A small doll workshop sells period-style pieces by catalogue to collectors and museum shops. Its customers want a clown doll pull-toy automaton in the manner of about 1900: a figure in carnival dress on a wheeled platform. When it is pulled along by its cord, its arms rise and fall in turn. It carries a slapstick in one hand and a bell at each wrist. Everything must come from the pulling, with no key, spring or battery.

It stands on a shelf most of the time and is shown by adults on dry indoor floors and tables. People will lean on the platform, press a hand down to see what happens, and tug the cord. It must survive that, and it must keep running over the edge of a thin rug.

The head is a stock doll's socket head from the workshop's usual supplier. It weighs 33 g, is brittle, and has a rounded neck 22 mm across with an 8 mm hole. The workshop has no moulding tools and cannot cut gears. A few people sew and assemble every piece by hand.

| Need | Target or limit |
|---|---|
| Yearly volume | 200 |
| Size without the cord | at most 210 long, 130 wide, 370 mm high |
| Mass | at most 300 g |
| Pulling speed | up to 0.5 m/s without the wheels skidding |
| Arm movement | a full cycle at least every 120 mm of travel; each hand moves at least 30 mm |
| Clearance under the toy | at least 5 mm |
| Slope before it tips over | at least 10 degrees, any direction |
| Hand leaning on the platform, 25 mm ahead of its middle | 100 N, no lasting bend |
| Fingertip pressing down on the slapstick hand | 2 N, no damage |
| Pull on the cord | 7 N |

# The design

**What the pulling has to do**

The wheels are the only motor, so I start with them. A full arm cycle every 120 mm, without gears, means one cycle per wheel turn and a wheel under 38 mm. I take 30 mm, which gives π × 30 = 94 mm per cycle. At 0.5 m/s the arms then beat 5.3 times a second.

That speed rules out a cam with followers that fall back by their own weight. A hand moving 19 mm either side of its middle at 5.3 Hz needs 0.019 × 33.3² = 21 m/s², twice what gravity gives, so the follower would leave the cam. The arms must be driven both ways, by a crank bent into the rear axle and a rod to each arm.

The arms must also move in turn. Two opposed throws would do it, but each needs its own pin and bends. The rods would then stand about 12 mm apart at the crank instead of 2.3 mm, and need a much wider slot. I use one throw and turn the levers round instead. The right arm's lever points forward from the chest and the left one's points back from the spine. When both rods rise, one hand rises and the other falls.

This also lightens the pull. I estimate that the arms' weight puts 0.4 N into the right rod and 0.2 N into the left, in opposite senses. The crank sees (0.4 − 0.2) × 4 mm = 0.8 mN m, where arms moving together would ask for 2.4.

A 4 mm throw on a 15 mm lever swings each arm about 31 degrees. The hands lie 71 and 66 mm from their shoulders, so they travel about 38 and 35 mm.

**Where the rear axle goes**

The simplest linkage has the axle right under the figure. But the head, wig and cap sit high, and I put the centre of mass about 115 mm up and near the platform's middle. With the axle under the doll, 8 mm behind the middle, the toy would tip back at about 4 degrees.

I move the axle to 37 mm behind the middle and the front one to 58 mm ahead, a wheelbase of 95 mm. The centre of mass is then about 36 mm ahead of the rear axle, and the toy tips back at about 17 degrees. The rear wheels still carry some 62% of the weight, which they need for grip: 1.5 N × 0.3 × 15 mm = 6.8 mN m.

The rods now lean forward as they rise. The right one passes between the legs and the left one stays behind them. The doll stands in a stride, one foot 26 mm ahead of the other, and the breeches have a crease for the right rod.

**Platform and running gear**

The deck is 4 mm plywood, 114 × 178 mm, on a box of 6 mm pine walls open below. Routing suits these pieces: the slot, post hole, axle seats and rebates need no special tools. Printed paper covers the sides and all but a 6 mm margin of the top. A slot 34 × 7 mm lets the rods through, with about 1 mm beside them.

Each axle is 2.5 mm cold-heading steel C10C, which is soft enough to peen over the wheels. It runs in half-round seats in the side walls' lower edges. Drilled bearings would not let a cranked axle into the glued box; open seats take it from below, and a staple keeps it there.

With 100 N at the stated place, the front axle takes 65 N, or 33 N a wheel. The wheel's middle is 9 mm outside the wall's middle, so the stress is 33 × 9 / 1.53 = about 194 MPa. I take the drawn wire to yield near 300.

The wheels are laser-cut from 1.52 mm steel DC01, since 800 a year do not justify a press tool. They are pressed on 2 mm tenons and peened, so they drive the crank without keys.

On the crank pin sit two rod eyes and three washers. The outer washers are soldered and the middle one is loose. The stack with its play is 5.1 mm on a straight of 6.8 mm.

**Holding up the figure**

The legs could carry the doll on their wires alone. But two 1.5 mm wires have an eighth of the bending stiffness of one 3 mm wire, and the shoulders must stay put for the rods to work. So a 3 mm post of steel C45 carries the chest. It stands 12 mm left of the platform's centre line, clear of the slot, and leans in behind the legs. It bottoms in blind holes in the block under the deck and in the chest, and that sets the shoulder height without a jig. The legs have 2 mm of spare depth on their wires, so both soles reach the deck.

The chest is a beech block, 28 × 10 × 36 mm, with a 2 mm groove across the front and another across the back. Each arm is a single bent wire with its lever in the middle of the shaft. It could never be threaded through a drilled hole, but it drops into a groove, and two staples bridge it.

Two wire hoops round the chest carry felt padding and the tunic. Beside the levers their inner sides are about 22 mm from the chest's middle, and the rod eyes sweep to 21.4 mm, so the cloth stays off the levers.

The neck sits in a turned beech cup. A wooden button inside the head spreads the pull of a wood screw, because the screw's own 5 mm head would slip through the neck's 8 mm hole.

**The fingertip**

This load sizes the linkage. The right fingertips are 79 mm from the shoulder, so 2 N puts 2 × 79 / 15 = 10.5 N into the right rod. A 1.5 mm steel rod, 213 mm between its pins, buckles at π² × 210,000 × 0.249 / 213² = 11.4 N. With the arm's own 0.4 N there is very little left over. A rod whose eyes are closed by hand is never quite straight, so this one could fail. Wire of 1.8 mm would buckle only at 11.4 × (1.8 / 1.5)⁴ = 23.6 N, but it takes (1.8 / 1.5)³ = 1.7 times the effort to bend, and the eyes have to be closed in place on crank and levers. How to do that without bending the levers or the rod itself must be worked out on trial pieces before release. The thicker wire would also take up to 0.3 mm from the small gaps at the legs, slot and hoops.

The arm wire sees 158 N mm, or 158 / 0.331 = 477 MPa. Mild steel would stay bent, so the arms are spring steel. The drive rods can be mild steel S235, since buckling depends on stiffness and their eyes must close by hand.

**Assembly and service**

Box, deck and papers come first, then the axles with their wheels, from below. The chest, arm wires, hoops, post, legs and breeches are built up as a figure, and its post is glued into the block under the deck. The rods go through the slot and their eyes are closed on crank and levers. Now the toy is rolled both ways, while everything can still be reached. Padding, tunic, forearms, sleeves and ruff follow. The head is screwed down through its open crown before pate, wig and cap close it. Slapstick, bells and the 2 mm twine go on last.

The crank stays reachable from below. The shoulders do not: a repair there means unpicking the tunic.

**Check against the brief**

- Yearly volume: 200 are not shown to be within reach of a few people; the hours of sewing and assembly must be timed on the trial pieces.
- Size: met. It is 182.5 mm long over the cord staple, 116.2 mm over the peened axle ends, and 336 mm high.
- Mass: met by estimate, about 250 g; to be weighed.
- Speed: to be tested. I estimate 2.4 mN m at the crank at 0.5 m/s, before friction, against 6.8 of grip. Skidding should begin near 0.9 m/s.
- Arm movement: met, a cycle every 94 mm, with 35 mm at the lesser hand.
- Clearance: met, about 8 mm under the crank's washers at their lowest.
- Edge of a thin rug: to be tested, with the arms working. If the 1.52 mm wheels dig in, they must be made wider.
- Slope: met by estimate, about 17 degrees backward, the worst direction; to be tested.
- 100 N on the platform: met by the front axle at the stated place, with about 194 MPa against 300; not yet shown for the deck. The deck, bent between the walls over a 60 mm width, sees 100 × 89.5 / 4 / 160 = 14 MPa. Thin birch plywood bears about 60 along its face grain but only about 10 across it, so birch with the grain running from wall to wall must be specified. With the hand right over an axle, the wire would see 50 × 9 / 1.53 = 294 MPa, which is at the limit; to allow leaning there, the axles must be thicker.
- 2 N on the hand: not met with the 1.5 mm rods of the model below. The right one takes 10.9 N against 11.4 N for a perfectly straight one, and a slightly bent rod could fail. Thicker rods, and a way to close their eyes in place, are still to be worked out.
- 7 N on the cord: to be tested. The staple's two legs sit 9 mm deep in the edge of a 4 mm deck.

Two more weak spots remain. The slapstick's 4.5 mm pine grip will break at about 7 N on the tip. The right rod clears the breeches by only about 1 mm, and by a little less if it is made thicker, so the cloth there must be set with care.

design.py (build123d, millimetres) builds the pieces and their assembly, and ends with product, the parts list, where each made piece names the folder of its shop programs. Its other words: bodies: what moves as one, the first standing still; joins: how the copies of a body hold; joints: a tree, each at 0 in the pose drawn; loops: pins that close a linkage; rolls: how it runs on the floor; cables: drawn only; order: each copy with the way it comes from, and how far; show: about six seconds of the product at work; slack: loose by nature, but captive; along: threaded on before the wire is fixed; slings: cloth or cord fast to two bodies; in_place: wound, tied or threaded where it sits; yearly: how many are made in a year; spec: the ratings, loads, sizes and flows of such a product; tools: tool points with their payload. Part 1 of 2:

FILE: design.py
"""Clown pull-toy automaton. It runs toward -Y; +X is the doll's own left."""
from bisect import bisect
from itertools import accumulate
from math import acos, atan2, copysign, cos, degrees, exp, hypot, log, pi, radians, sin, sqrt, tan, tanh

from build123d import *


ON_FLOOR = (Align.CENTER, Align.CENTER, Align.MIN)
SIDES = RIGHT, LEFT = -1, 1
GLUE = 0.1  # play in a glued socket, on the diameter

# ---------------------------------------------------------------- running gear
WHEEL_D, WHEEL_T, WHEEL_RIM, WHEEL_HUB_D = 30, 1.52, 2.4, 9.6
SPOKES, SPOKE_W, WINDOW_R = 6, 3, 0.5
WHEEL_BORE = 1.97  # pressed on the axle's tenon
WHEEL_X = 56  # inner face
AXLE_D, AXLE_Z, FRONT_Y, REAR_Y = 2.5, WHEEL_D / 2, -58, 37
TENON_D = 2  # turned on each end of an axle; the wheel seats on its shoulder
PEEN_D, PEEN_H = 3, 0.6  # the tenon is peened over the wheel
THROW, CRANK_PIN_L, CRANK_SLOPE, CRANK_BEND = 4, 11, 55, 4
CRANK_ANGLE = 15  # ahead of bottom dead centre; the axles' friction holds it there
WASHER_BORE, WASHER_D, WASHER_T, END_FLOAT = 2.7, 6, 0.5, 0.25  # ISO 7089 M2.5, inside the walls and beside the rods' eyes
SEAT_D = 3.2  # an axle runs in a half-round seat in each side wall

# ---------------------------------------------------------------- platform
DECK_W, DECK_L, DECK_T, DECK_R = 114, 178, 4, 1
BOX_W, BOX_L, WALL_H = 101.5, 161.5, 26
WALL_T, REBATE = 6, 3
BOX_Z = AXLE_Z
DECK_Z = BOX_Z + WALL_H
SLOT_W, SLOT_L, SLOT_X, SLOT_Y = 7, 34, -0.7, 38.5
PAPER_T, PASTE, PAPER_BUTT, PAPER_MARGIN, BORDER_W = 0.2, 0.05, 0.2, 6, 3.5
PAPER_Z = DECK_Z + DECK_T
STAGE_Z = PAPER_Z + PAPER_T
POST_BLOCK = (14, 26, 16)
BRAD_D, BRAD_L, BRAD_HEAD = 1, 15, 1.5
DECK_BRADS = [(s * (BOX_W - WALL_T) / 2, y) for s in (-1, 1) for y in (-60, 0, 60)] + [(20 * s, s * (BOX_L - WALL_T) / 2) for s in (-1, 1)]
CORNER_BRADS, PILOT_D = (-7, 7), 0.8  # from the wall's middle; the pilots of brads and staples
AXLE_STAPLE = (1, 4, 9)  # wire, inside width, legs from the crown's centre
STAPLE_PLAY = 0.5  # below the axle; the staple only keeps it in its seat, and is driven into pilots by a punch that stops on the wall
STAPLE_SUNK = AXLE_STAPLE[1] / 2 - AXLE_D / 2 - STAPLE_PLAY  # the crown's centre above the wall's edge
CORD_STAPLE, CORD_STAPLE_OUT = (1, 5, 10), 1

# ---------------------------------------------------------------- body and linkage
DOLL_X, DOLL_Y = -5.5, 8
CHEST_W, CHEST_T, CHEST_H, CHEST_R, CHEST_Z = 28, 10, 36, 1, 200
SOCKET = 12  # depth of a wire's socket
POST_D, POST_X, POST_Y, POST_BEND = 3, 12, 28.5, 8
POST_DEPTH = 16  # below the deck's top; the post bottoms here and in the chest, and so sets the shoulders' height
POST_IN_CHEST = 4  # left of the middle
POST_KNEE, POST_NECK_Z = (5.2, 22, 172), 192  # where it turns in under the tunic, and upright again
COLLAR_BORE, COLLAR_D, COLLAR_T = 3.2, 7, 0.5  # ISO 7089 M3
WIRE_D, WIRE_BEND = 1.5, 3  # arms and body frame
FRAME_X, WAIST_Z, LEG_SLIDE = 9.5, 190, 2  # the last: spare depth in a leg's socket, so that both soles land on the deck
HIP_Z, HIP_T, HIP_NECK, HIP_X = 164, 4, 4.5, 13  # the hip board; the last: its slots for the frame wires, from the middle
HOOP_L, HOOP_Z, HOOP_GAP = 48, (212, 231), 0.5  # two wire hoops carry batting and tunic clear of the levers
BATTING_T, BATTING_LAP, BATTING_GAP = 1.5, 1.5, 6  # past the hoops, and open at each shaft
SHOULDER_Z, ARM_X = 227, 21.5
GROOVE = 2  # the right shaft turns in a groove across the chest, the left one in a groove across the back
SHOULDER_Y = (CHEST_T - GROOVE) / 2
LEVER, LEVER_W, LEVER_X = 15, 9, 3
RELIEF = (13, 5, 1)  # the groove widens for the lever's legs: length, height, corner
ARM_STAPLE = (9.2, 6, 0.55, 0.75)  # staple 71/6: crown, leg, wire; it bridges the groove and is driven home on the wood
ARM_STAPLE_X, ARM_PILOT = 7.2, (0.6, 3)  # on either side of the lever, whose bends they hold endwise; the pilots' diameter and depth
ROD_D, ROD_L = 1.5, 213
EYE_PLAY, EYE_FLOAT, EYE_NECK, EYE_GAP = 0.2, 0.15, 1.5, 45  # eyes are closed on their pins, between washers; the gap in degrees
ROD_X = (WASHER_T + ROD_D) / 2 + EYE_FLOAT
LEVER_WASHER = (1.7, 4, 0.3)  # bore, outside, thickness
NECK_BALL_R, NECK_BALL_Z, NECK_HOLE = 11, 4, 8  # a socket head's rounded neck
NECK_CUP_D, NECK_CUP_H, NECK_CUP_FLOOR = 23, 9.5, 3
BUTTON_D, BUTTON_R, BUTTON_TIP, BUTTON_TOP = 14, 8.5, 6, 2  # it bears in the neck from inside
SCREW_D, SCREW_L, SCREW_HEAD, SCREW_HOLE, SCREW_PILOT = 2.5, 25, 5, 2.8, 1.8  # countersunk wood screw

# ---------------------------------------------------------------- limbs
WRIST = {RIGHT: (-35, 177.5), LEFT: (-45, 219)}  # y, z
FOREARM_RISE = {RIGHT: -28, LEFT: 10}
ELBOW = {RIGHT: 36, LEFT: 48}  # behind the wrist
HAND_ROLL = {RIGHT: 13, LEFT: 0}
WRIST_D, WRIST_L, FOREARM_L = 7, 2.5, 20  # the last lies in the sleeve
HOOK_AT, HOOK_OFF, HOOK_L = 7, 2.5, 5.5  # the wire lies in a groove along the forearm, and hooks through a mortise behind the cuff
HAND_D, HAND_L, HAND_BELLY, FINGERTIP_D = 11, 17, 8.5, 6  # a turned mitt with routed fingers
PALM, PALM_FROM = 2.6, 5  # flat below the axis, and where it begins
THUMB_NOTCH, THUMB_R = [(19, 0.4), (9.5, 1.7), (14, 7)], 1.25
FINGER_CUTS, FINGER_R = [((8, -3.2, 5.6), (18, -2.1, 2.2)), ((8, -1.1, 6.5), (18, -0.6, 3.1)), ((6, 1.1, 6.3), (18, 1, 3.9))], 0.79
BAT_AT, BAT_BACK, BAT_OFF, BAT_TURN = 7.5, 10, 1, 16  # along the hand, leaning back, off its axis, turned
BAT_T, BAT_W, BAT_L, BAT_TAPER, BAT_CHAMFER = 11.2, 10, 92, 22, 2.5
GRIP_D, GRIP_L, GRIP_SEAT = 4.5, 10, 5.5  # the last: from the hand's axis up to where the grip leaves the hand
GRIP_BLEND, GRIP_RUN = 15, 3  # radius between grip and taper, and how far from the hand their lines meet
LEAVES, KERF, BAT_BLANK_D = 4, 0.8, 15.5  # the last: where the turned taper runs out
KERF_SAW_D, KERF_SAW_AT = 40, (10.5, 47)  # the kerfs run out on the saw's arc, about this centre
FOOT = {RIGHT: (-17.5, 27, -71), LEFT: (18.5, 1, 47)}  # ankle x, y; toe turned out
ANKLE_D, CALF_D, CALF_H, LEG_L = 8.2, 14, 26, 42
LEG_TENON_D, LEG_TENON_L = 5, 5
ANKLE_H = 10
SHOE = [  # from the heel along the foot: y, half width, height
    (5, 1.2, 6), (4.4, 2.9, 8.6), (3, 4.1, 10.4), (0, 4.7, 11.4), (-4, 4.7, 10.9), (-8, 4.6, 8.8), (-12, 4.7, 6.6),
    (-16, 4.7, 5.3), (-19, 4.1, 4.7), (-21, 2.9, 3.9), (-22, 1.2, 2.6)]
SHOE_POWER = 3  # its sections are superellipses
ARCH_Y, ARCH_L, ARCH_H = -5.5, 7, 1.2
STUD, STUD_AT, STUD_LEAN = (1.2, 6, 2.4, 0.9), (0, -13.5, 6.1), 20  # a brass nail on the toe: wire, length, head, dome
STUD_PILOT = (1, 4)

# ---------------------------------------------------------------- bells
BELL_D, BELL_H, BELL_T, BELL_FLAT = 18.6, 11.6, 0.3, 2.5
BELL_RIM, BELL_RIM_H, BELL_BEADS, BELL_BEAD_D = 0.9, 0.9, 36, 0.9  # the rolled seam, and the row of beads above it
BELL_SLIT_W, BELL_SLIT_L, PELLET_D = 1, 12, 4
BELL_EYE_D, BELL_EYE_BORE, BELL_EYE_STEM = 0.7, 2, 2  # a closed loop, with both legs clinched in the bell
HANGER, HANGER_AT, HANGER_DROP = (1, 2.4, 8), 2.5, 6.2  # a staple under the wrist; its place along the hand, and its crown's centre below the axis
HANGER_ROLL, HANGER_PILOT_L = {RIGHT: 30, LEFT: -8}, 1  # the last: past the wrist's axis

# ---------------------------------------------------------------- head
HEAD_Z, HEAD_TURN = CHEST_Z + CHEST_H + NECK_CUP_FLOOR + NECK_BALL_R - NECK_BALL_Z, 10
HEAD_WALL = 2.2
SKULL_Z, SKULL_R, SKULL_L = 43, 19, 22
HEAD = [  # height, half width, to the face, to the back
    (NECK_BALL_Z, *[NECK_BALL_R] * 3), (8, 11.6, 11.6, 11.6), (10, 12.3, 14.4, 12.1), (12, 13.5, 17.8, 12.7),
    (15, 15.3, 19.6, 13.4), (19, 16.8, 20.2, 14.6), (23, 17.5, 20.1, 16.2), (28, 17.9, 19.7, 18.4), (33, 18.3, 19.8, 20.4),
    (38, 18.8, 21.3, 21.6),
    *[(SKULL_Z + SKULL_R * sin(radians(a)), SKULL_R * cos(radians(a)), *[SKULL_L * cos(radians(a))] * 2) for a in range(0, 76, 15)]]
FACE = {  # x (and its mirror), height, spread across, spread up, rise
    "bridge": (0, 30, 2.3, 4, 1.3), "nose": (0, 26.4, 2.3, 2, 2.6), "nostril": (2.6, 25.4, 1.4, 1.3, 1.2),
    "upper lip": (1.2, 20.6, 1.9, 1.1, 1), "lower lip": (0, 17.4, 2.4, 1.1, 1.4), "dimple": (4.4, 18.8, 1.5, 1.7, -0.7),
    "chin fold": (0, 15.4, 3, 1, -0.4), "chin": (0, 13, 3.8, 2.3, 1.2), "cheek": (11, 22, 5.5, 6, 2),
    "socket": (4.8, 33, 2.8, 3, -1.2), "lid": (12, 33, 3, 3, -0.9), "brow": (8, 39, 5.5, 2, 0.3)}
EYE_D, EYE_AT, EYE_OPENING, EYE_SPLAY = 12, (7, -12.2, 32.5), (8, 4.8), 12
MOUTH_Z, MOUTH, TEETH, TEETH_AT = 19, (6.6, 1.9), (3.6, 1.2, 2.6), (0, -18.6, 20.7)
EAR, EAR_AT, EAR_FLARE = (1.9, 3.6, 6), (17.4, 3.5, 27.5), 20
CROWN_Z, CROWN_TILT, PATE_T, PATE_INSET = 53, 25, 1, 0.8
HAT_AT, HAT_TILT, HAT_ROLL = (0, 0.5, 43.5), 30, -7
FELT = 1.5
HAT = [  # the block: height, centre x, y, half width, half length, skew
    (0, 0, 0, 21, 24, 0), (6, 0, 0, 20, 22.4, 0), (12, 0, 0, 17.4, 18.8, 0.5), (17, 0, 0.4, 13.8, 12.6, 3), (22, 0.6, -1.8, 10.6, 7.8, 4),
    (27, 1.2, -4.4, 9.2, 5.6, 3.5), (33, 3.2, -6.4, 6.8, 4.2, 2), (39, 5.8, -8.3, 4.6, 3.2, 0.8), (43, 8, -9.5, 2.6, 2.3, 0)]
BRIM_H, BRIM_LEAN = 11.5, 2.6  # it leans in over the forehead
BRIM_TUCKS = [(143, 6.5), (22, 2.5)]  # pinched corners: degrees from +X, how far they stand out
HAT_SEAM, HAT_SEAM_H, STITCH_D = 30, 38, 1  # a row of stitches draws the felt in: degrees from +X, how high, how wide
LOCKS, CURL_R, CURL_D = 22, 1.8, 2.8
HAIRLINE = [(-180, 8), (-155, 11), (-125, 6), (-90, 5.5), (-50, 8.5), (-10, 8), (25, 7), (55, 9), (85, 5), (105, 6), (130, 12), (155, 7),
            (180, 8)]  # degrees from +X, below the brim
CURLS = [(-97, 3.6), (-78, 4), (-61, 5), (-40, 3.6), (-8, 4), (18, 4), (50, 5), (120, 4.2), (134, 8), (150, 4.5), (-172, 4), (-154, 7), (-117, 3.6)]

# ---------------------------------------------------------------- costume
# A row runs across a garment, from its seam to the far side:
# u, v of the seam; u, v of the far side; height toward +Z, toward -Z; depth of the folds, of the gathers; shift along Z.
CLOTH, SEAM, GATHERS = 0.4, 0.2, 10  # thickness, the gap between layers that are sewn, and the gathers round a band
ALLOWANCE, LAP = 3, 4  # turned in at the seams of sleeves and breeches, and clipped at their bands; the tunic's left half laps its right
LIMB_POINTS, TUNIC_POINTS, LAP_POINTS = 60, 96, 3  # round a garment, and past the tunic's seams
ARMHOLE_D, ARMHOLE_L, ARMHOLE_OFF = 12, 10, (-2, -3)  # the last: from the shoulder's axis, in y and z
TUNIC = [  # u: y from the doll's axis, v: z; +Z is its left. The hem rolls under.
    (-17.5, 151, 28.5, 151, 31.5, 32.5, 1.5, 0, 0), (-19.8, 153, 31.3, 153, 34.3, 35, 1.7, 0, 0), (-20.5, 160, 33, 160, 35.5, 35.5, 1.9, 0, 0),
    (-20.5, 171, 33, 171, 31.5, 32.5, 2, 0, 0), (-21, 185, 34.5, 185, 27, 31, 1.9, 0, 0), (-23.5, 199, 37, 199, 23, 33.5, 1.7, 0, 0),
    (-25.8, 211, 35, 211, 24, 30, 1, 0, 0), (-25.8, 223, 31, 223, 24, 25, 0.6, 0, 0), (-25.8, 232, 28.2, 232, 22, 22, 0.4, 0, 0),
    (-21.5, 237, 23, 237, 17, 17, 0.2, 0.4, 0), (-15.5, 241, 16.5, 241, 13.5, 13.5, 0, 0.4, 0),
    *[(-11.6, z, 11.6, z, 11.6, 11.6, 0, 0, 0) for z in (244.5, 247.5, 250.5)]]
TUNIC_POWER = (2.8, 3.1)  # its sections are superellipses
# An arm holds the tunic in (ahead of u, above v) to FLANK, and more at the breast.
FLANK, UNDER_ARM, BREAST = 15.8, {RIGHT: (7, 168), LEFT: (19, 175)}, -17
GIVE, GIVE_Z = {RIGHT: 0, LEFT: 4.8}, 200  # below the raised arm it stands out again
CUFF = [(u, -3.6, u, 3.6, 3.6, 3.6, 0, 0, 0) for u in (0, 1.5)]
SLEEVE = {  # u: back from the wrist, v: up; +Z is the doll's left. Its head runs in to the tunic.
    RIGHT: [*CUFF, (4, -6.5, 4, 7, 6.5, 7, 0.5, 1, 0),
            (10, -11, 8.5, 10, 9.5, 11.5, 1.2, 0.9, 0), (22, -15, 15, 11, 9, 15, 1.6, 0.2, 0), (35, -12, 20, 12, 9, 15, 1.6, 0, 0),
            (45, -3, 24, 15, 9, 10, 1.7, 0, 0), (55, 8, 29, 20, 11, 11.5, 1.6, 0, 0), (64, 18, 37, 24.5, 11, 9.5, 1, 0.3, 0.5),
            (65, 27, 43, 30, 8, 7, 0.3, 0.4, 1.5), (60, 34.5, 52, 34.5, 2, 2, 0, 0, 3.5)],
    LEFT: [*CUFF, (4, -6.5, 4, 7.5, 7, 6.5, 0.5, 1, 0),
           (10, -11, 9, 9.5, 10, 9.5, 1.2, 0.9, 0), (22, -12.5, 20, 9, 10.5, 10, 1.6, 0.2, 0), (36, -11.5, 30, 12, 11, 8, 1.6, 0, 0),
           (50, -8.5, 37, 13, 10.5, 8, 1.7, 0, 0), (61, -1, 40, 15, 9.5, 9, 1.5, 0, 0), (65, 10, 42, 18, 8.5, 9, 1, 0.3, -0.5),
           (65, 20, 45, 22.5, 7, 8, 0.3, 0.4, -1.5), (60, 26.5, 52, 26.5, 2, 2, 0, 0, -3.5)]}
KNEE_BAND, WAISTBAND = (88, 91.5), (HIP_Z - 1.5, HIP_Z + HIP_T + 1)
CROTCH, CROTCH_Z = 0.4, 152  # the legs meet this far from the right ankle to the left, and are one room above this height
SEAT_W, SEAT_AT = 5, 1  # the opening between them, and how far forward it lies
CREASE = (4.5, 0.65, 0.25)  # a rod runs in the crease between them: its depth at the crotch, and its slopes across and upward
FURROW, FURROW_AT = (7, 4, 22), (4, 130)  # the crease runs on down the left thigh, clear of that rod: depth, spread across and up; its u and v
BREECHES = {  # u: from the leg's axis along the stride, toward the doll's left; v: z; +Z is forward
    RIGHT: [*[(7.1, z, -7.1, z, 7.1, 7.1, 0, 0, 0) for z in KNEE_BAND], (11, 94.5, -9, 94.5, 11.5, 9.5, 0.6, 1, 0),
            (13, 101, -10, 101, 14, 11, 1.2, 0.8, 0), (14, 114, -11, 114, 15.5, 11, 1.4, 0.1, 0), (14.5, 128, -11, 128, 17, 10, 1.4, 0, 0),
            (16.5, 140, -11.5, 140, 17, 9, 1.2, 0, 0), (21, 149, -10.5, 149, 15, 8, 0.8, 0, 0), (22, 156, -8, 156, 12, 7, 0.3, 0, 0),
            *[(22, z, -5, z, 10, 6, 0, 0, 0) for z in WAISTBAND]],
    LEFT: [*[(-7.1, z, 7.1, z, 7.1, 7.1, 0, 0, 0) for z in KNEE_BAND], (-11.5, 94.5, 8, 94.5, 11, 9, 0.6, 1, 0),
           (-16, 101, 8, 101, 14.5, 10, 1.2, 0.8, 0), (-20, 114, 7.5, 114, 17.5, 10, 1.4, 0.1, 0), (-22.5, 128, 6.5, 128, 18, 10, 1.4, 0, 0),
           (-26, 140, 5, 140, 16, 9, 1.2, 0, 0), (-30, 149, 3, 149, 14, 7.5, 0.8, 0, 0), (-31, 156, 0, 156, 12, 6.5, 0.3, 0, 0),
           *[(-31, z, -4, z, 10, 6, 0, 0, 0) for z in WAISTBAND]]}
# Lace is gathered on a thread. Round it, at even steps from +X: how far its edge stands from the axis, and hangs below the thread.
RUFF = [(29, 13), (31, 3), (30, 8), (30, 16), (31, 15), (29, 11), (28, 14), (29, 16), (31, 22), (31, 22), (32, 18), (34, 15)]
RUFF_R, RUFF_Z, RUFF_WAVES = 12.4, 250.3, (13, 3)  # the waves: how many, how deep
RUFF_NET = [(0.17, 0.07), (0.3, 0.1), (0.45, 0.13), (0.6, 0.1), (0.76, 0.14), (1, 0.16)]  # rows of meshes: how far down, how wide, as shares
FRILL = [(14, 11), (13.5, 12), (14, 11), (15, 11), (14.5, 10), (10.5, 9), (10.5, 9), (13.5, 11)]  # flat beside the rods
FRILL_R, FRILL_Z, FRILL_WAVES, FRILL_TURN = 7.9, 91.3, (9, 2), {RIGHT: 105, LEFT: 205}
FRILL_NET = [(0.24, 0.12), (0.46, 0.18), (0.71, 0.18), (1, 0.22)]
LACE_T, LACE_WEB = 0.5, 0.5
TWINE_D = 2


# ================================================================ helpers
def blend(rows, at):
    """The row at a fractional index, on a smooth curve through the rows that never overshoots them."""
    k = min(int(at), len(rows) - 2)
    t, out = at - k, []
    for before, a, b, after in zip(rows[max(k - 1, 0)], rows[k], rows[k + 1], rows[min(k + 2, len(rows) - 1)]):
        steps = (a - before if k else b - a, b - a, after - b if k < len(rows) - 2 else b - a)
        p, q = (2 * m * n / (m + n) if m * n > 0 else 0 for m, n in zip(steps, steps[1:]))
        out.append((1 + 2 * t) * (1 - t) ** 2 * a + t * (1 - t) ** 2 * p + t * t * (3 - 2 * t) * b + t * t * (t - 1) * q)
    return out


def spread(rows, count):
    return [blend(rows, k * (len(rows) - 1) / (count - 1)) for k in range(count)]


def row_at(rows, height):
    """The row whose first entry is height."""
    low, high = 0, len(rows) - 1
    for _ in range(30):
        middle = (low + high) / 2
        low, high = (middle, high) if blend(rows, middle)[0] < height else (low, middle)
    return [height, *blend(rows, low)[1:]]


def oval(angle, power):
    """A point of the unit superellipse: power 2 is a circle, more is fuller."""
    r = (abs(cos(angle)) ** power + abs(sin(angle)) ** power) ** (-1 / power)
    return r * cos(angle), r * sin(angle)


def ring(points):
    """A closed smooth section."""
    return Face(Wire([Edge.make_spline([Vector(p) for p in points], periodic=True, parameters=list(range(len(points) + 1)))]))


def lofted(sections):
    with BuildPart() as body:
        loft(sections)
    return body.part


def bent(points, radius):
    """A wire's centre line through corner points."""
    with BuildLine() as line:
        FilletPolyline(*points, radius=radius)
    return line.wire()


def wire(path, d):
    with BuildPart() as part:
        with BuildSketch(Plane(path @ 0, z_dir=path % 0)):
            Circle(d / 2)
        sweep(path=path)
    return part.part


def eye(centre, toward, bore, d, neck):
    """An eye round centre, whose stem leaves along toward (+1 or -1 in Y): its two arcs, from the stem on."""
    r = (bore + d) / 2
    root, turn = centre + toward * sqrt((r + neck) ** 2 - neck ** 2), degrees(acos(neck / (r + neck)))
    with BuildLine(mode=Mode.PRIVATE) as line:
        out = JernArc((0, root), (0, -toward), neck, turn)
        JernArc(out @ 1, out % 1, r, -(270 + turn - EYE_GAP))
    return root, line.edges()


# ================================================================ platform
def make_deck():
    with BuildPart() as deck:
        with BuildSketch():
            RectangleRounded(DECK_W, DECK_L, DECK_R)
            with Locations((SLOT_X, SLOT_Y)):
                SlotOverall(SLOT_L, SLOT_W, rotation=90, mode=Mode.SUBTRACT)
        extrude(amount=DECK_T)
        with Locations((POST_X, POST_Y, DECK_T)):
            Hole((POST_D + GLUE) / 2)
    return deck.part


SIDE_WALL_L = BOX_L - 2 * (WALL_T - REBATE)
STAPLE_PILOTS = [y + s * (AXLE_STAPLE[0] + AXLE_STAPLE[1]) / 2 for y in (FRONT_Y, REAR_Y) for s in SIDES]
STAPLE_PILOT_L = AXLE_STAPLE[2] - 1


def make_side_wall():
    """Along X, on its lower edge, which has a seat for each axle and the pilots of their staples."""
    with BuildPart() as wall:
        Box(SIDE_WALL_L, WALL_T, WALL_H, align=ON_FLOOR)
        with Locations((FRONT_Y, 0), (REAR_Y, 0)):
            Cylinder(SEAT_D / 2, WALL_T, rotation=(90, 0, 0), mode=Mode.SUBTRACT)
        with Locations(*[(x, 0) for x in STAPLE_PILOTS]):
            Cylinder(PILOT_D / 2, STAPLE_PILOT_L, align=ON_FLOOR, mode=Mode.SUBTRACT)
    return wall.part


def make_end_wall():
    """Lying on its outer face, with a rebate across each end."""
    with BuildPart() as wall:
        Box(BOX_W, WALL_H, WALL_T, align=ON_FLOOR)
        with Locations(*[(s * (BOX_W - WALL_T) / 2, 0, WALL_T - REBATE) for s in SIDES]):
            Box(WALL_T, WALL_H, REBATE, align=ON_FLOOR, mode=Mode.SUBTRACT)
            with Locations(*[(0, y) for y in CORNER_BRADS]):
                Hole(PILOT_D / 2)
    return wall.part


POST_SOCKET = POST_DEPTH - DECK_T


def make_post_block():
    with BuildPart() as block:
        Box(*POST_BLOCK)
        with Locations((0, 0, POST_BLOCK[2] / 2)):
            Hole((POST_D + GLUE) / 2, POST_SOCKET)
    return block.part


PAPER_W, PAPER_L = (size - 2 * (PAPER_MARGIN + BORDER_W) for size in (DECK_W, DECK_L))


def make_top_paper():
    with BuildPart() as paper:
        with BuildSketch():
            Rectangle(PAPER_W, PAPER_L)
            with Locations((SLOT_X, SLOT_Y)):
                SlotOverall(SLOT_L, SLOT_W, rotation=90, mode=Mode.SUBTRACT)
            with Locations((POST_X, POST_Y)):
                Circle(POST_D / 2 + 0.3, mode=Mode.SUBTRACT)
        extrude(amount=PAPER_T)
    return paper.part


def border(length):
    """A strip with mitred ends; its inner edge lies along X."""
    with BuildPart() as paper:
        with BuildSketch():
            Polygon((length / 2, 0), (length / 2 + BORDER_W, BORDER_W), (-length / 2 - BORDER_W, BORDER_W), (-length / 2, 0), align=None)
        extrude(amount=PAPER_T)
    return paper.part


def make_long_border():
    return border(PAPER_L)


def make_short_border():
    return border(PAPER_W)


def make_side_paper():
    """One strip round the box, butted at the back and notched for the axles."""
    with BuildPart() as paper:
        with BuildSketch():
            RectangleRounded(BOX_W + 2 * (PASTE + PAPER_T), BOX_L + 2 * (PASTE + PAPER_T), 2 * PAPER_T)
            RectangleRounded(BOX_W + 2 * PASTE, BOX_L + 2 * PASTE, PAPER_T, mode=Mode.SUBTRACT)
            with Locations((0, BOX_L / 2)):
                Rectangle(PAPER_BUTT, WALL_T, mode=Mode.SUBTRACT)
        extrude(amount=WALL_H)
        with Locations((0, FRONT_Y), (0, REAR_Y)):
            Cylinder(SEAT_D / 2, DECK_W, rotation=(0, 90, 0), mode=Mode.SUBTRACT)
    return paper.part


def make_brad():
    with BuildPart() as brad:
        with BuildSketch(Plane.XZ):
            Polygon((0, 0), (0, -BRAD_L), (BRAD_D / 2, 1.6 - BRAD_L), (BRAD_D / 2, -1.1), (BRAD_HEAD / 2, -0.5), (BRAD_HEAD / 2, 0), align=None)
        revolve(axis=Axis.Z)
    return brad.part


def staple(d, inside, legs):
    """Round-crowned, about the origin, with its points toward +Y."""
    r = (inside + d) / 2
    with BuildPart() as part:
        with BuildLine() as line:
            Line((-r, legs - d), (-r, 0))
            ThreePointArc((-r, 0), (0, -r), (r, 0))
            Line((r, 0), (r, legs - d))
        add(wire(line.wire(), d))
        with Locations(*[Plane((s * r, legs - d, 0), z_dir=(0, 1, 0)) for s in (-1, 1)]):
            Cone(d / 2, d / 10, d, align=ON_FLOOR)
    return part.part


def make_axle_staple():
    return staple(*AXLE_STAPLE)


def make_arm_staple():
    """Flat-crowned, with the crown's underside on the origin and its points toward -Z."""
    crown, leg, thick, wide = ARM_STAPLE
    middle, tip, top = (crown - thick) / 2, thick - leg, (Align.CENTER, Align.MAX)
    with BuildPart() as part:
        with BuildSketch(Plane.XZ):
            with Locations((0, thick)):
                RectangleRounded(crown, 2 * leg, 1.2 * thick, align=top)
            RectangleRounded(crown - 2 * thick, 3 * leg, 0.4 * thick, align=top, mode=Mode.SUBTRACT)
            with Locations((0, tip + thick)):
                Rectangle(2 * crown, 3 * leg, align=top, mode=Mode.SUBTRACT)
            for x in (-middle, middle):
                Polygon((x - thick / 2, tip + thick), (x, tip), (x + thick / 2, tip + thick), align=None)
        extrude(amount=wide / 2, both=True)
    return part.part


def make_bell_hanger():
    return staple(*HANGER)


def make_cord_staple():
    return staple(*CORD_STAPLE)


def washer(bore, d, t):
    with BuildPart() as part:
        Cylinder(d / 2, t, align=ON_FLOOR)
        Hole(bore / 2)
    return part.part


def make_axle_washer():
    return washer(WASHER_BORE, WASHER_D, WASHER_T)


def make_lever_washer():
    return washer(*LEVER_WASHER)


def make_post_collar():
    return washer(COLLAR_BORE, COLLAR_D, COLLAR_T)


# ================================================================ running gear
def make_wheel():
    with BuildSketch() as windows:
        Circle(WHEEL_D / 2 - WHEEL_RIM)
        Circle(WHEEL_HUB_D / 2, mode=Mode.SUBTRACT)
        with PolarLocations(WHEEL_D / 4, SPOKES):
            Rectangle(WHEEL_D / 2, SPOKE_W, mode=Mode.SUBTRACT)
        fillet(windows.vertices(), WINDOW_R)
    with BuildPart() as wheel:
        with BuildSketch():
            Circle(WHEEL_D / 2)
            add(windows.sketch, mode=Mode.SUBTRACT)
        extrude(amount=WHEEL_T)
        Hole(WHEEL_BORE / 2)
    return wheel.part


AXLE_END = WHEEL_X + WHEEL_T + PEEN_H


def axle_path(end, cranked):
    """Along X; the crank points to -Z."""
    if not cranked:
        return Wire([Edge.make_line((-end, 0, 0), (end, 0, 0))])
    pin, web = CRANK_PIN_L / 2, CRANK_PIN_L / 2 + THROW / tan(radians(CRANK_SLOPE))
    return bent([(-end, 0, 0), (-web, 0, 0), (-pin, 0, -THROW), (pin, 0, -THROW), (web, 0, 0), (end, 0, 0)], CRANK_BEND)


def axle(cranked):
    """The wire, with a turned tenon and a peened head at each end."""
    with BuildPart() as part:
        add(wire(axle_path(WHEEL_X, cranked), AXLE_D))
        with Locations(*[Plane((s * WHEEL_X, 0, 0), z_dir=(s, 0, 0)) for s in SIDES]):
            Cylinder(TENON_D / 2, WHEEL_T, align=ON_FLOOR)
            with Locations((0, 0, WHEEL_T)):
                Cone(PEEN_D / 2, TENON_D / 2 + 0.1, PEEN_H, align=ON_FLOOR)
    return part.part


def make_front_axle():
    return axle(False)


def make_crank_axle():
    return axle(True)


def rod_path():
    """The crank's eye round the origin, the lever's eye ROD_L along Y."""
    low, lower = eye(0, 1, AXLE_D + EYE_PLAY, ROD_D, EYE_NECK)
    high, upper = eye(ROD_L, -1, WIRE_D + EYE_PLAY, ROD_D, EYE_NECK)
    return Wire([*lower, Edge.make_line((0, low), (0, high)), *upper])


def make_drive_rod():
    return wire(rod_path(), ROD_D)


def shoulder(side):
    return Vector(DOLL_X, DOLL_Y + side * SHOULDER_Y, SHOULDER_Z)


def crank_pin(side, turn=0):
    """After the wheels have rolled forward by turn degrees."""
    angle = radians(CRANK_ANGLE - turn)
    return Vector(side * ROD_X, REAR_Y - THROW * sin(angle), AXLE_Z - THROW * cos(angle))


def lever_pin(side, turn=0):
    """Where rod and lever meet. The right lever points forward and the left one back, so one arm rises as the other falls."""
    hub = shoulder(side) + Vector(side * LEVER_X, 0, 0)
    to_crank = crank_pin(side, turn) - hub
    span = hypot(to_crank.Y, to_crank.Z)
    angle = atan2(to_crank.Z, to_crank.Y) + side * acos((span ** 2 + LEVER ** 2 - ROD_L ** 2 + to_crank.X ** 2) / (2 * span * LEVER))
    return hub + Vector(0, cos(angle), sin(angle)) * LEVER


def arm_swing(side, turn):
    before, after = (lever_pin(side, t) - shoulder(side) for t in (0, turn))
    return degrees(atan2(before.cross(after).X, before.Y * after.Y + before.Z * after.Z))


def rod_place(side):
    along = (lever_pin(side) - crank_pin(side)).normalized()
    across = along.cross(Vector(1, 0, 0)).normalized()
    return Plane(crank_pin(side), x_dir=across, z_dir=across.cross(along)).location


# ================================================================ body
def post_path():
    """From its foot in the deck; it leans in behind the legs and rises into the chest."""
    x, top = DOLL_X + POST_IN_CHEST, CHEST_Z + SOCKET
    return bent([(POST_X, POST_Y, PAPER_Z - POST_DEPTH), (POST_X, POST_Y, STAGE_Z + 2), POST_KNEE, (x, DOLL_Y, POST_NECK_Z), (x, DOLL_Y, top)], POST_BEND)


def make_post():
    return wire(post_path(), POST_D)


ARM_PILOTS = [(LEVER_X + e * ARM_STAPLE_X, f * (ARM_STAPLE[0] - ARM_STAPLE[2]) / 2) for e in (-1, 1) for f in (-1, 1)]  # from the groove's middle
NECK_BALL_UP = NECK_CUP_FLOOR + NECK_BALL_R  # the ball's centre above the chest
BUTTON_RIM = -sqrt(BUTTON_R ** 2 - (BUTTON_D / 2) ** 2)
SCREW_IN_CHEST = SCREW_L - (NECK_BALL_UP + BUTTON_RIM + BUTTON_TOP)


def make_chest():
    """Back and front are alike: each has the groove of one arm's shaft."""
    with BuildPart() as chest:
        with BuildSketch():
            RectangleRounded(CHEST_W, CHEST_T, CHEST_R)
        extrude(amount=CHEST_H)
        for side in SIDES:
            face = Plane((0, side * CHEST_T / 2, SHOULDER_Z - CHEST_Z), x_dir=(side, 0, 0), z_dir=(0, side, 0))
            with BuildSketch(face):
                Rectangle(CHEST_W, GROOVE)
                with Locations((LEVER_X, 0)):
                    RectangleRounded(*RELIEF)
            extrude(amount=-GROOVE, mode=Mode.SUBTRACT)
            with Locations(face), Locations(*ARM_PILOTS):
                Hole(ARM_PILOT[0] / 2, ARM_PILOT[1])
        with Locations(*[(side * (CHEST_W - WIRE_D - GLUE) / 2, 0, z - CHEST_Z) for side in SIDES for z in HOOP_Z]):
            Box(WIRE_D + GLUE, CHEST_T, WIRE_D + GLUE, mode=Mode.SUBTRACT)
        with Locations((0, 0, CHEST_H)):
            Hole(SCREW_PILOT / 2, SCREW_IN_CHEST)
        with Locations(Plane(z_dir=(0, 0, -1), x_dir=(1, 0, 0), origin=(0, 0, 0))):
            with Locations((POST_IN_CHEST, 0)):
                Hole((POST_D + GLUE) / 2, SOCKET)
            with Locations((-FRAME_X, 0), (FRAME_X, 0)):
                Hole((WIRE_D + GLUE) / 2, SOCKET)
    return chest.part


HOOP_R, HOOP_FLAT = (CHEST_W - WIRE_D) / 2, (HOOP_L - CHEST_W) / 2


def hoop_path():
    """Its ends meet in a notch of the chest."""
    with BuildLine() as line:
        Line((HOOP_R, HOOP_GAP / 2), (HOOP_R, HOOP_FLAT))
        CenterArc((0, HOOP_FLAT), HOOP_R, 0, 180)
        Line((-HOOP_R, HOOP_FLAT), (-HOOP_R, -HOOP_FLAT))
        CenterArc((0, -HOOP_FLAT), HOOP_R, 180, 180)
        Line((HOOP_R, -HOOP_FLAT), (HOOP_R, -HOOP_GAP / 2))
    return line.wire()


def make_hoop():
    return wire(hoop_path(), WIRE_D)


BATTING_Z, BATTING_H = HOOP_Z[0] - BATTING_LAP, HOOP_Z[1] - HOOP_Z[0] + 2 * BATTING_LAP
BATTING_ENDS = {side: HOOP_FLAT + side * SHOULDER_Y - BATTING_GAP / 2 for side in SIDES}


def make_batting():
    """The front half, about the centre of its curve; the back half is the same."""
    with BuildPart() as batting:
        with BuildSketch():
            Circle(CHEST_W / 2 + BATTING_T)
            Circle(CHEST_W / 2, mode=Mode.SUBTRACT)
            split(bisect_by=Plane.XZ)
            for side, length in BATTING_ENDS.items():
                with Locations((side * (CHEST_W + BATTING_T) / 2, length / 2)):
                    Rectangle(BATTING_T, length)
        extrude(amount=BATTING_H)
    return batting.part


def make_neck_cup():
    """The socket for the head's ball neck, relieved under the neck's hole."""
    with BuildPart() as cup:
        Cylinder(NECK_CUP_D / 2, NECK_CUP_H, align=ON_FLOOR)
        with Locations((0, 0, NECK_BALL_UP)):
            Sphere(NECK_BALL_R + GLUE / 2, mode=Mode.SUBTRACT)
        with Locations((0, 0, NECK_CUP_H)):
            CounterBoreHole(SCREW_HOLE / 2, NECK_HOLE / 2, NECK_CUP_H - NECK_CUP_FLOOR + GLUE)
    return cup.part


def button_profile():
    """Along Y, about the centre of the neck's ball."""
    tip, top = -sqrt(BUTTON_R ** 2 - (BUTTON_TIP / 2) ** 2), BUTTON_RIM + BUTTON_TOP
    with BuildSketch() as profile:
        with BuildLine():
            Polyline((BUTTON_D / 2, BUTTON_RIM), (BUTTON_D / 2, top), (0, top), (0, tip), (BUTTON_TIP / 2, tip))
            RadiusArc((BUTTON_TIP / 2, tip), (BUTTON_D / 2, BUTTON_RIM), -BUTTON_R)
        make_face()
    return profile.sketch


def make_neck_button():
    with BuildPart() as button:
        revolve(Plane.XZ * button_profile(), Axis.Z)
        with Locations((0, 0, BUTTON_RIM + BUTTON_TOP)):
            CounterSinkHole(SCREW_HOLE / 2, SCREW_HEAD / 2, counter_sink_angle=90)
    return button.part


def make_neck_screw():
    shank, head = SCREW_D / 2, SCREW_HEAD / 2
    with BuildPart() as screw:
        with BuildSketch(Plane.XZ):
            Polygon((0, 0), (0, -SCREW_L), (0.1, -SCREW_L), (shank, 3 - SCREW_L), (shank, shank - head), (head, 0), align=None)
        revolve(axis=Axis.Z)
        Box(SCREW_HEAD, 0.6, 1.2, mode=Mode.SUBTRACT)
    return screw.part


LEG_Z = STAGE_Z + ANKLE_H
STEP = Vector(FOOT[LEFT][:2]) - Vector(FOOT[RIGHT][:2])
# Under the crotch: X along the stride toward the left foot, Y up, Z forward.
STRIDE = Plane(Vector(FOOT[RIGHT][:2]) + STEP * CROTCH, x_dir=STEP, z_dir=STEP.cross(Vector(0, 0, 1))).location
LEG_U = {RIGHT: -CROTCH * STEP.length, LEFT: (1 - CROTCH) * STEP.length}


def frame_path(side):
    """Flank, hip and thigh in one wire, from the chest down into the leg."""
    x, y, _ = FOOT[side]
    flank, knee = DOLL_X + side * FRAME_X, LEG_Z + LEG_L
    hip = [(STRIDE * Pos(side * HIP_X, z, 0)).position for z in (HIP_Z + 2 * HIP_T, HIP_Z - HIP_T)]
    return bent([(flank, DOLL_Y, CHEST_Z + SOCKET), (flank, DOLL_Y, WAIST_Z), *hip, (x, y, knee + 8), (x, y, knee - SOCKET + LEG_SLIDE)], WIRE_BEND)


def make_right_frame_wire():
    return wire(frame_path(RIGHT), WIRE_D)


def make_left_frame_wire():
    return wire(frame_path(LEFT), WIRE_D)


def make_hip_board():
    """The pelvis: it fills the waist of the breeches, and ties the frame wires together. -Y is forward."""
    with BuildPart() as board:
        with BuildSketch():
            for side in SIDES:
                add(ring([(point.X, -point.Z) for point in breeches_drape(side)[-2]]))
            with Locations((0, -SEAT_AT)):
                Rectangle(HIP_X, HIP_NECK)
            with Locations(*[(side * HIP_X, HIP_X / 2) for side in SIDES]):
                SlotCenterToCenter(HIP_X, WIRE_D + GLUE, rotation=90, mode=Mode.SUBTRACT)
        extrude(amount=HIP_T)
    return board.part


# ================================================================ arms
def wrist(side):
    """At the cuff: X along the forearm to the fingers, Y up, Z toward -X."""
    rise = radians(FOREARM_RISE[side])
    return Plane((DOLL_X + side * ARM_X, *WRIST[side]), x_dir=(0, -cos(rise), sin(rise)), z_dir=(-1, 0, 0)).location


def hand_place(side):
    return wrist(side) * Rot(-HAND_ROLL[side], 0, 0)


def arm_path(side):
    """Shaft with its lever loop, upper arm, forearm and the hook that keeps the hand from turning, about the shoulder's axis."""
    tip = lever_pin(side) - shoulder(side)
    inner, outer = side * (LEVER_X - LEVER_W / 2), side * (LEVER_X + LEVER_W / 2)
    arm = [(hand_place(side) * Pos(-u, 0, -side * off)).position - shoulder(side)
           for u, off in ((ELBOW[side], HOOK_OFF), (HOOK_AT, HOOK_OFF), (HOOK_AT, HOOK_OFF - HOOK_L))]
    return bent([(-side * CHEST_W / 3, 0, 0), (inner, 0, 0), (inner, tip.Y, tip.Z), (outer, tip.Y, tip.Z), (outer, 0, 0), (arm[0].X, 0, 0), *arm], WIRE_BEND)


def make_right_arm_wire():
    return wire(arm_path(RIGHT), WIRE_D)


def make_left_arm_wire():
    return wire(arm_path(LEFT), WIRE_D)


def forearm_profile():
    """The turned spindle, along X."""
    with BuildSketch() as profile:
        with BuildLine():
            Polyline((HAND_L, FINGERTIP_D / 2), (HAND_L, 0), (-FOREARM_L, 0), (-FOREARM_L, WRIST_D / 2), (WRIST_L, WRIST_D / 2))
            ThreePointArc((WRIST_L, WRIST_D / 2), (HAND_BELLY, HAND_D / 2), (HAND_L, FINGERTIP_D / 2))
        make_face()
    return profile.sketch


GRIP = Pos(BAT_AT, 0, BAT_OFF) * Rot(0, 0, BAT_BACK) * Rot(-90, 0, 0)  # the slapstick's socket in the right hand


MORTISE = (-HOOK_AT - WIRE_BEND, -HOOK_AT)  # the centres of its ends


def hanger_place(side):
    """In the hand's frame, at the centre of the staple's crown."""
    return Pos(HANGER_AT, 0, 0) * Rot(HAND_ROLL[side] + HANGER_ROLL[side], 0, 0) * Rot(0, 90, 0) * Pos(0, -HANGER_DROP, 0)


def hanger_pilots(side):
    """Each along +Z, from beside the crown's centre."""
    return [hanger_place(side) * Pos(s * (HANGER[0] + HANGER[1]) / 2, 0, 0) * Rot(-90, 0, 0) for s in SIDES]


def forearm(side):
    """Thumb up; the back of the right hand faces +Z, that of the left -Z."""
    with BuildPart() as part:
        revolve(forearm_profile(), Axis.X)
        with BuildSketch(Plane.XY.offset(HOOK_OFF - (WIRE_D + GLUE) / 2)):
            with Locations(((-FOREARM_L - HOOK_AT) / 2, 0)):
                SlotCenterToCenter(FOREARM_L - HOOK_AT, WIRE_D + GLUE)
        extrude(amount=WRIST_D, mode=Mode.SUBTRACT)
        with BuildSketch():
            with Locations((sum(MORTISE) / 2, 0)):
                SlotCenterToCenter(WIRE_BEND, WIRE_D + GLUE)
        extrude(amount=WRIST_D, both=True, mode=Mode.SUBTRACT)
        with Locations((PALM_FROM, 0, -PALM)):
            Box(HAND_L, 2 * HAND_D, HAND_D, align=(Align.MIN, Align.CENTER, Align.MAX), mode=Mode.SUBTRACT)
        with BuildSketch() as notch:
            Polygon(*THUMB_NOTCH, (THUMB_NOTCH[0][0], THUMB_NOTCH[2][1]), align=None)
            fillet(notch.vertices().sort_by(Axis.X)[0], THUMB_R)
        extrude(amount=HAND_D, both=True, mode=Mode.SUBTRACT)
        for start, end in FINGER_CUTS:
            stroke = Vector(end) - Vector(start)
            with Locations(Plane(start, z_dir=stroke)):
                Cylinder(FINGER_R, stroke.length, align=ON_FLOOR, mode=Mode.SUBTRACT)
        if side == RIGHT:
            with Locations(GRIP):
                Cylinder((GRIP_D + GLUE) / 2, 2 * HAND_D, mode=Mode.SUBTRACT)
        else:
            mirror(about=Plane.XY, mode=Mode.REPLACE)
        with Locations(*hanger_pilots(side)):
            Cylinder(PILOT_D / 2, HANGER_DROP + HANGER_PILOT_L, align=ON_FLOOR, mode=Mode.SUBTRACT)
    return part.part


def make_right_forearm():
    return forearm(RIGHT)


def make_left_forearm():
    return forearm(LEFT)


LEAF_T = (BAT_T - (LEAVES - 1) * KERF) / LEAVES
KERFS = [(k - (LEAVES - 2) / 2) * (LEAF_T + KERF) for k in range(LEAVES - 1)]


def bat_profile():
    """The turned grip and taper, along Y."""
    with BuildSketch() as profile:
        Polygon((0, -GRIP_L), (GRIP_D / 2, -GRIP_L), (GRIP_D / 2, GRIP_RUN), (BAT_BLANK_D / 2, BAT_TAPER), (BAT_BLANK_D / 2, BAT_L), (0, BAT_L), align=None)
        fillet(profile.vertices().sort_by_distance((GRIP_D / 2, GRIP_RUN, 0))[0], GRIP_BLEND)
    return profile.sketch


def make_slapstick():
    """Along Z from where it leaves the hand; the leaves lie across Y."""
    with BuildPart() as bat:
        revolve(Plane.XZ * bat_profile(), Axis.Z)
        Box(BAT_W, BAT_T, 2 * BAT_L, mode=Mode.INTERSECT)
        chamfer(bat.edges().filter_by(Axis.Y).group_by(Axis.Z)[-1], BAT_CHAMFER)
        with BuildSketch(*[Plane.XZ.offset(y) for y in KERFS]):
            with Locations((KERF_SAW_AT[0], KERF_SAW_AT[1] + BAT_L / 2)):
                SlotCenterToCenter(BAT_L, KERF_SAW_D, rotation=90)
        extrude(amount=KERF / 2, both=True, mode=Mode.SUBTRACT)
    return bat.part


# ================================================================ bells
BELL_WAIST = BELL_D / 2 - BELL_RIM
BELL_DROP = BELL_EYE_STEM + BELL_H / 2  # from the centre of its loop to its middle


def bell_body(inset):
    """Half a section through the two cups."""
    with BuildSketch(Plane.XZ, mode=Mode.PRIVATE) as section:
        with BuildLine():
            top = BELL_H / 2 - inset
            Polyline((BELL_FLAT, top), (0, top), (0, -top), (BELL_FLAT, -top))
            for s in (-1, 1):
                TangentArc((BELL_FLAT, s * top), (BELL_WAIST - inset, 0), tangent=(1, 0))
        make_face()
    return section.sketch

def make_bell():
    """A stock jingle bell: two pressed cups with a rolled, beaded seam, a slit below and a closed loop above."""
    loop = (BELL_EYE_BORE + BELL_EYE_D) / 2
    with BuildPart() as bell:
        revolve(bell_body(0), Axis.Z)
        with BuildSketch(Plane.XZ):
            with Locations((BELL_WAIST, 0)):
                SlotOverall(2 * BELL_RIM, BELL_RIM_H)
        revolve(axis=Axis.Z)
        with Locations((0, 0, BELL_RIM_H / 2 + BELL_BEAD_D / 4)), PolarLocations(BELL_WAIST, BELL_BEADS, 5):
            Sphere(BELL_BEAD_D / 2)
        revolve(bell_body(BELL_T), Axis.Z, mode=Mode.SUBTRACT)
        with BuildSketch():
            SlotOverall(BELL_SLIT_L, BELL_SLIT_W, rotation=90)
        extrude(amount=-BELL_H, mode=Mode.SUBTRACT)
        with BuildLine(Plane.YZ) as line:
            Line((-loop, BELL_H / 2 - 2 * BELL_T), (-loop, BELL_DROP))
            ThreePointArc((-loop, BELL_DROP), (0, BELL_DROP + loop), (loop, BELL_DROP))
            Line((loop, BELL_DROP), (loop, BELL_H / 2 - 2 * BELL_T))
        add(wire(line.wire(), BELL_EYE_D))
    return bell.part


def make_pellet():
    with BuildPart() as pellet:
        Sphere(PELLET_D / 2)
    return pellet.part


def bell_pivot(side):
    """The lowest point of the hanger's crown."""
    return (hand_place(side) * hanger_place(side) * Rot(0, 0, -HANGER_ROLL[side]) * Pos(0, -(HANGER[0] + HANGER[1]) / 2, 0)).position


def bell_place(side):
    """The bell's middle, plumb under its hanger."""
    return Pos(bell_pivot(side)) * Pos(0, 0, -(BELL_EYE_BORE - HANGER[0]) / 2 + 0.05 - BELL_DROP)


# ================================================================ legs
def leg_profile():
    """The turned stocking, along Y from the shoe's top."""
    ankle, calf, tenon = ANKLE_D / 2, CALF_D / 2, LEG_TENON_D / 2
    shin = ((ankle + calf) / 2, CALF_H / 2)
    with BuildSketch() as profile:
        with BuildLine():
            TangentArc((ankle, 0), shin, tangent=(0, 1))
            TangentArc((calf, CALF_H), shin, tangent=(0, -1))
            Polyline((calf, CALF_H), (calf, LEG_L - 1.5), (calf - 1.5, LEG_L), (0, LEG_L), (0, -LEG_TENON_L), (tenon - 0.5, -LEG_TENON_L),
                     (tenon, 0.5 - LEG_TENON_L), (tenon, 0), (ankle, 0))
        make_face()
    return profile.sketch


def make_leg():
    with BuildPart() as leg:
        revolve(Plane.XZ * leg_profile(), Axis.Z)
        with Locations((0, 0, LEG_L)):
            Hole((WIRE_D + GLUE) / 2, SOCKET)
    return leg.part


def shoe_last():
    sections = []
    for y, half, high in spread(SHOE, 21):
        arch = [(half * p, y, high * q) for p, q in (oval(k * pi / 16, SHOE_POWER) for k in range(17))]
        top = Edge.make_spline([Vector(p) for p in arch], parameters=list(range(17)))
        sections.append(Face(Wire([top, Edge.make_line(top @ 1, top @ 0)])))
    return lofted(sections)


STUD_PLACE = Pos(STUD_AT) * Rot(STUD_LEAN, 0, 0)


def make_shoe():
    """Carved apart from the turned leg, so that the grain runs along the foot. The toe points to -Y."""
    with BuildPart() as shoe:
        add(shoe_last())
        split(bisect_by=Plane.XY.offset(ANKLE_H), keep=Keep.BOTTOM)
        with Locations((0, 0, ANKLE_H)):
            Hole((LEG_TENON_D + GLUE) / 2, LEG_TENON_L + 0.5)
        with Locations((0, ARCH_Y, 0)):
            Box(4 * SHOE[3][1], ARCH_L, 2 * ARCH_H, mode=Mode.SUBTRACT)
        with Locations(STUD_PLACE):
            Hole(STUD_PILOT[0] / 2, STUD_PILOT[1])
    return shoe.part


def make_stud():
    d, length, head, dome = STUD
    with BuildPart() as stud:
        with BuildSketch(Plane.XZ):
            with BuildLine():
                Polyline((0, dome), (0, -length), (d / 2, 1.6 * d - length), (d / 2, 0), (head / 2, 0))
                TangentArc((0, dome), (head / 2, 0), tangent=(1, 0))
            make_face()
        revolve(axis=Axis.Z)
    return stud.part


# ================================================================ head
def head_section(z, grow=0.0, face=False, points=24):
    _, half, front, back = row_at(HEAD, z) if z > NECK_BALL_Z else (z, *[sqrt(NECK_BALL_R ** 2 - (z - NECK_BALL_Z) ** 2)] * 3)
    cheeks = exp(-((z - 25) / 12) ** 2) * (z > NECK_BALL_Z)  # fuller than an ellipse in front, leaner behind
    outline = []
    for k in range(points):
        turn = 2 * pi * k / points
        turn += 0.6 * face * sin(turn)  # from the nape; the points crowd on the face
        p, q = oval(turn, 2 + cheeks * (0.75 if cos(turn) < 0 else -0.2))
        x, y = (half + grow) * q, ((back if p > 0 else front) + grow) * p
        if face and p < 0:
            y -= min(1, -3 * p) * sum(rise * exp(-((x - at) / wide) ** 2 - ((z - height) / high) ** 2)
                                      for off, height, wide, high, rise in FACE.values() for at in {off, -off})
        outline.append((x, y, z))
    return ring(outline)


def skull(grow, start):
    """The plain head, without its face."""
    top = HEAD[-1][0]
    return lofted([head_section(start + k * (top - start) / 23, grow) for k in range(24)])


CROWN = Pos(0, 0, CROWN_Z) * Rot(-CROWN_TILT, 0, 0)


def eye_centre(side):
    return Vector(side * EYE_AT[0], *EYE_AT[1:])


def ear(side, size, shift=(0, 0, 0)):
    with BuildPart(mode=Mode.PRIVATE) as shell:
        Sphere(size)
        scale(by=EAR)
    return Pos(side * EAR_AT[0], *EAR_AT[1:]) * Rot(0, 8 * side, -side * EAR_FLARE) * Rot(-12, 0, 0) * Pos(shift) * shell.part


def make_head():
    """A stock bisque socket head, with a pierced ball neck, an open crown, cut eyes and an open mouth. It faces -Y."""
    width, height = EYE_OPENING
    with BuildSketch() as almond:
        with BuildLine():
            ThreePointArc((-width / 2, -0.3), (0, height / 2), (width / 2, -0.3))
            ThreePointArc((-width / 2, -0.3), (0, -height / 2), (width / 2, -0.3))
        make_face()
    with BuildPart() as head:
        loft([head_section(z, face=True, points=64) for z in range(NECK_BALL_Z - NECK_BALL_R + 1, int(HEAD[-1][0]) + 1)])
        for side in SIDES:
            add(ear(side, 1))
            add(ear(side, 0.6, (side * EAR[0], -0.4, 0)), mode=Mode.SUBTRACT)
        add(skull(-HEAD_WALL, NECK_BALL_Z), mode=Mode.SUBTRACT)
        split(bisect_by=Plane(CROWN), keep=Keep.BOTTOM)
        with Locations((0, 0, NECK_BALL_Z)):
            Sphere(BUTTON_R, mode=Mode.SUBTRACT)
            Hole(NECK_HOLE / 2, NECK_BALL_R)
        for side in SIDES:
            with Locations(eye_centre(side)):
                Sphere((EYE_D + GLUE) / 2, mode=Mode.SUBTRACT)
            extrude(Pos(eye_centre(side)) * Rot(0, 0, side * EYE_SPLAY) * Rot(90, 0, 0) * almond.sketch, amount=EYE_D, mode=Mode.SUBTRACT)
        with BuildSketch(Plane.XZ.offset(12)):
            with Locations((0, MOUTH_Z)):
                Ellipse(MOUTH[0] / 2, MOUTH[1] / 2)
        extrude(amount=14, mode=Mode.SUBTRACT)
        with Locations(Vector(TEETH_AT) + Vector(0, 1.5, 0)):
            Box(TEETH[0] + GLUE, TEETH[1] + 3, TEETH[2] + GLUE, mode=Mode.SUBTRACT)
    return head.part


def make_eye():
    with BuildPart() as ball:
        Sphere(EYE_D / 2)
    return ball.part


def make_teeth():
    with BuildPart() as teeth:
        Box(*TEETH)
        with Locations((0, -TEETH[1] / 2, 0)):
            Box(0.2, 0.4, TEETH[2], mode=Mode.SUBTRACT)
    return teeth.part


def cranium(inset):
    """The skull's dome, as it lies over the crown's plane."""
    with BuildPart() as dome:
        with BuildSketch():
            Ellipse(SKULL_R - inset, SKULL_L - inset)
            split(bisect_by=Plane.YZ)
        revolve(axis=Axis.Y)
    return CROWN.inverse() * Pos(0, 0, SKULL_Z) * Rot(0, 90, 0) * dome.part


def make_pate():
    """Closes the crown."""
    with BuildPart() as pate:
        add(cranium(PATE_INSET))
        add(cranium(PATE_INSET + PATE_T), mode=Mode.SUBTRACT)
        split(bisect_by=Plane.XY)
    return pate.part


HAT_SEAT = Pos(HAT_AT) * Rot(-HAT_TILT, HAT_ROLL, 0)  # in the head's frame


def hat_points(h):
    _, x, y, half, long, skew = row_at(HAT, h)
    crease = 0.5 * exp(-((h - 27) / 7) ** 2)
    turns = [2 * pi * k / 24 for k in range(24)]
    dents = [crease * sin(0.6 * h + 3 * sin(t + 1)) for t in turns]
    return [Vector(x + (half + d) * cos(t), y + (long + d) * sin(t) - skew * cos(t), h) for t, d in zip(turns, dents)]


def hat_outline(h, grow=0.0):
    """The block's section, or the one that lies grow outside the block."""
    points, below, above = hat_points(h), hat_points(max(h - 1, 0)), hat_points(min(h + 1, HAT[-1][0]))
    outs = [(after - before).cross(Vector(0, 0, 1)).normalized() for before, after in zip(points[-1:] + points, points[1:] + points[:1])]
    return [p + out * grow * hypot(1, (b - a).dot(out) / (b - a).Z) for p, out, a, b in zip(points, outs, below, above)]


def hat_block(grow=0.0):
    top, x, y, half, long, _ = HAT[-1]
    tip = [[(x + (half + grow) * cos(a) * cos(k * pi / 12), y + (long + grow) * cos(a) * sin(k * pi / 12), top + (half + 1.1 * grow) * sin(a))
            for k in range(24)] for a in (0.5, 0.9, 1.3)]
    return lofted([ring(points) for points in [hat_outline(k * top / 30, grow) for k in range(31)] + tip])


def stitches(points):
    """The furrow that a row of stitches draws into felt."""
    return wire(Wire([Edge.make_spline([Vector(point) for point in points])]), STITCH_D)


def make_hat():
    with BuildPart() as hat:
        add(hat_block(FELT))
        add(hat_block(), mode=Mode.SUBTRACT)
        add(stitches([hat_outline(h, FELT + STITCH_D / 4)[HAT_SEAM * 24 // 360] for h in range(2, HAT_SEAM_H + 1, 2)]), mode=Mode.SUBTRACT)
    return hat.part


def brim_point(degree, h, grow):
    up = h / BRIM_H
    tuck = sum(out * exp(-((degree - at) / 13) ** 2) for at, out in BRIM_TUCKS)
    d = FELT + grow * hypot(1, tuck / BRIM_H) + tuck * up - BRIM_LEAN * up ** 2 * (1 - sin(radians(degree))) / 2
    return (HAT[0][3] + d) * cos(radians(degree)), (HAT[0][4] + d) * sin(radians(degree)), h


def brim_block(grow=0.0):
    """The hat's turned-up edge, with two pinched corners. It is blocked apart and sewn on"""
    return lofted([ring([brim_point(degree, k * BRIM_H / 4, grow) for degree in range(0, 360, 5)]) for k in range(5)])


def make_brim():
    with BuildPart() as brim:
        add(brim_block(FELT))
        add(brim_block(), mode=Mode.SUBTRACT)
        add(stitches([brim_point(HAT_SEAM, h, FELT + STITCH_D / 4) for h in range(1, int(BRIM_H) + 1, 2)]), mode=Mode.SUBTRACT)
    return brim.part


def make_wig():
    """A stock mohair wig, in the hat's frame: a cap, a roll of twisted locks below the brim, and ringlets"""
    half, long = HAT[0][3:5]
    cap = [ring(hat_outline(h, -0.05)) for h in range(0, 18, 2)]
    turns = [2 * pi * j / (6 * LOCKS) - pi for j in range(6 * LOCKS)]
    hairline, roll = [row_at(HAIRLINE, degrees(t))[1] for t in turns], []
    for below in range(max(drop for _, drop in HAIRLINE) + 2):
        outline = []
        for t, drop in zip(turns, hairline):
            down = below / drop
            twist = 0.55 * sin(LOCKS * t + 0.8 * below + 2 * sin(5 * t)) * exp(-down ** 4)
            d = (1.2 + 3 * down) * exp(-down ** 2 * 2) - 9 * (1 - exp(-(down / 1.1) ** 5)) - 1.2 * max(0, sin(t)) ** 4 + twist
            outline.append(((half + d) * cos(t), (long + d) * sin(t), -below))
        roll.append(ring(outline))
    with BuildPart() as wig:
        loft(roll)
        loft(cap)
        for k, (degree, below) in enumerate(CURLS):
            t = radians(degree)
            with Locations(Pos((half + 1.4) * cos(t), (long + 1.4) * sin(t), -below) * Rot(0, 0, degree + 30 * (-1) ** k) * Rot(0, 95, 0)):
                Torus(CURL_R, CURL_D / 2)
        for under in (skull(GLUE, 14), ear(RIGHT, 1.05), ear(LEFT, 1.05)):
            add(HAT_SEAT.inverse() * under, mode=Mode.SUBTRACT)
    return wig.part


# ================================================================ costume
def soft_ramp(x):
    return 2 * log(1 + exp(x / 2))
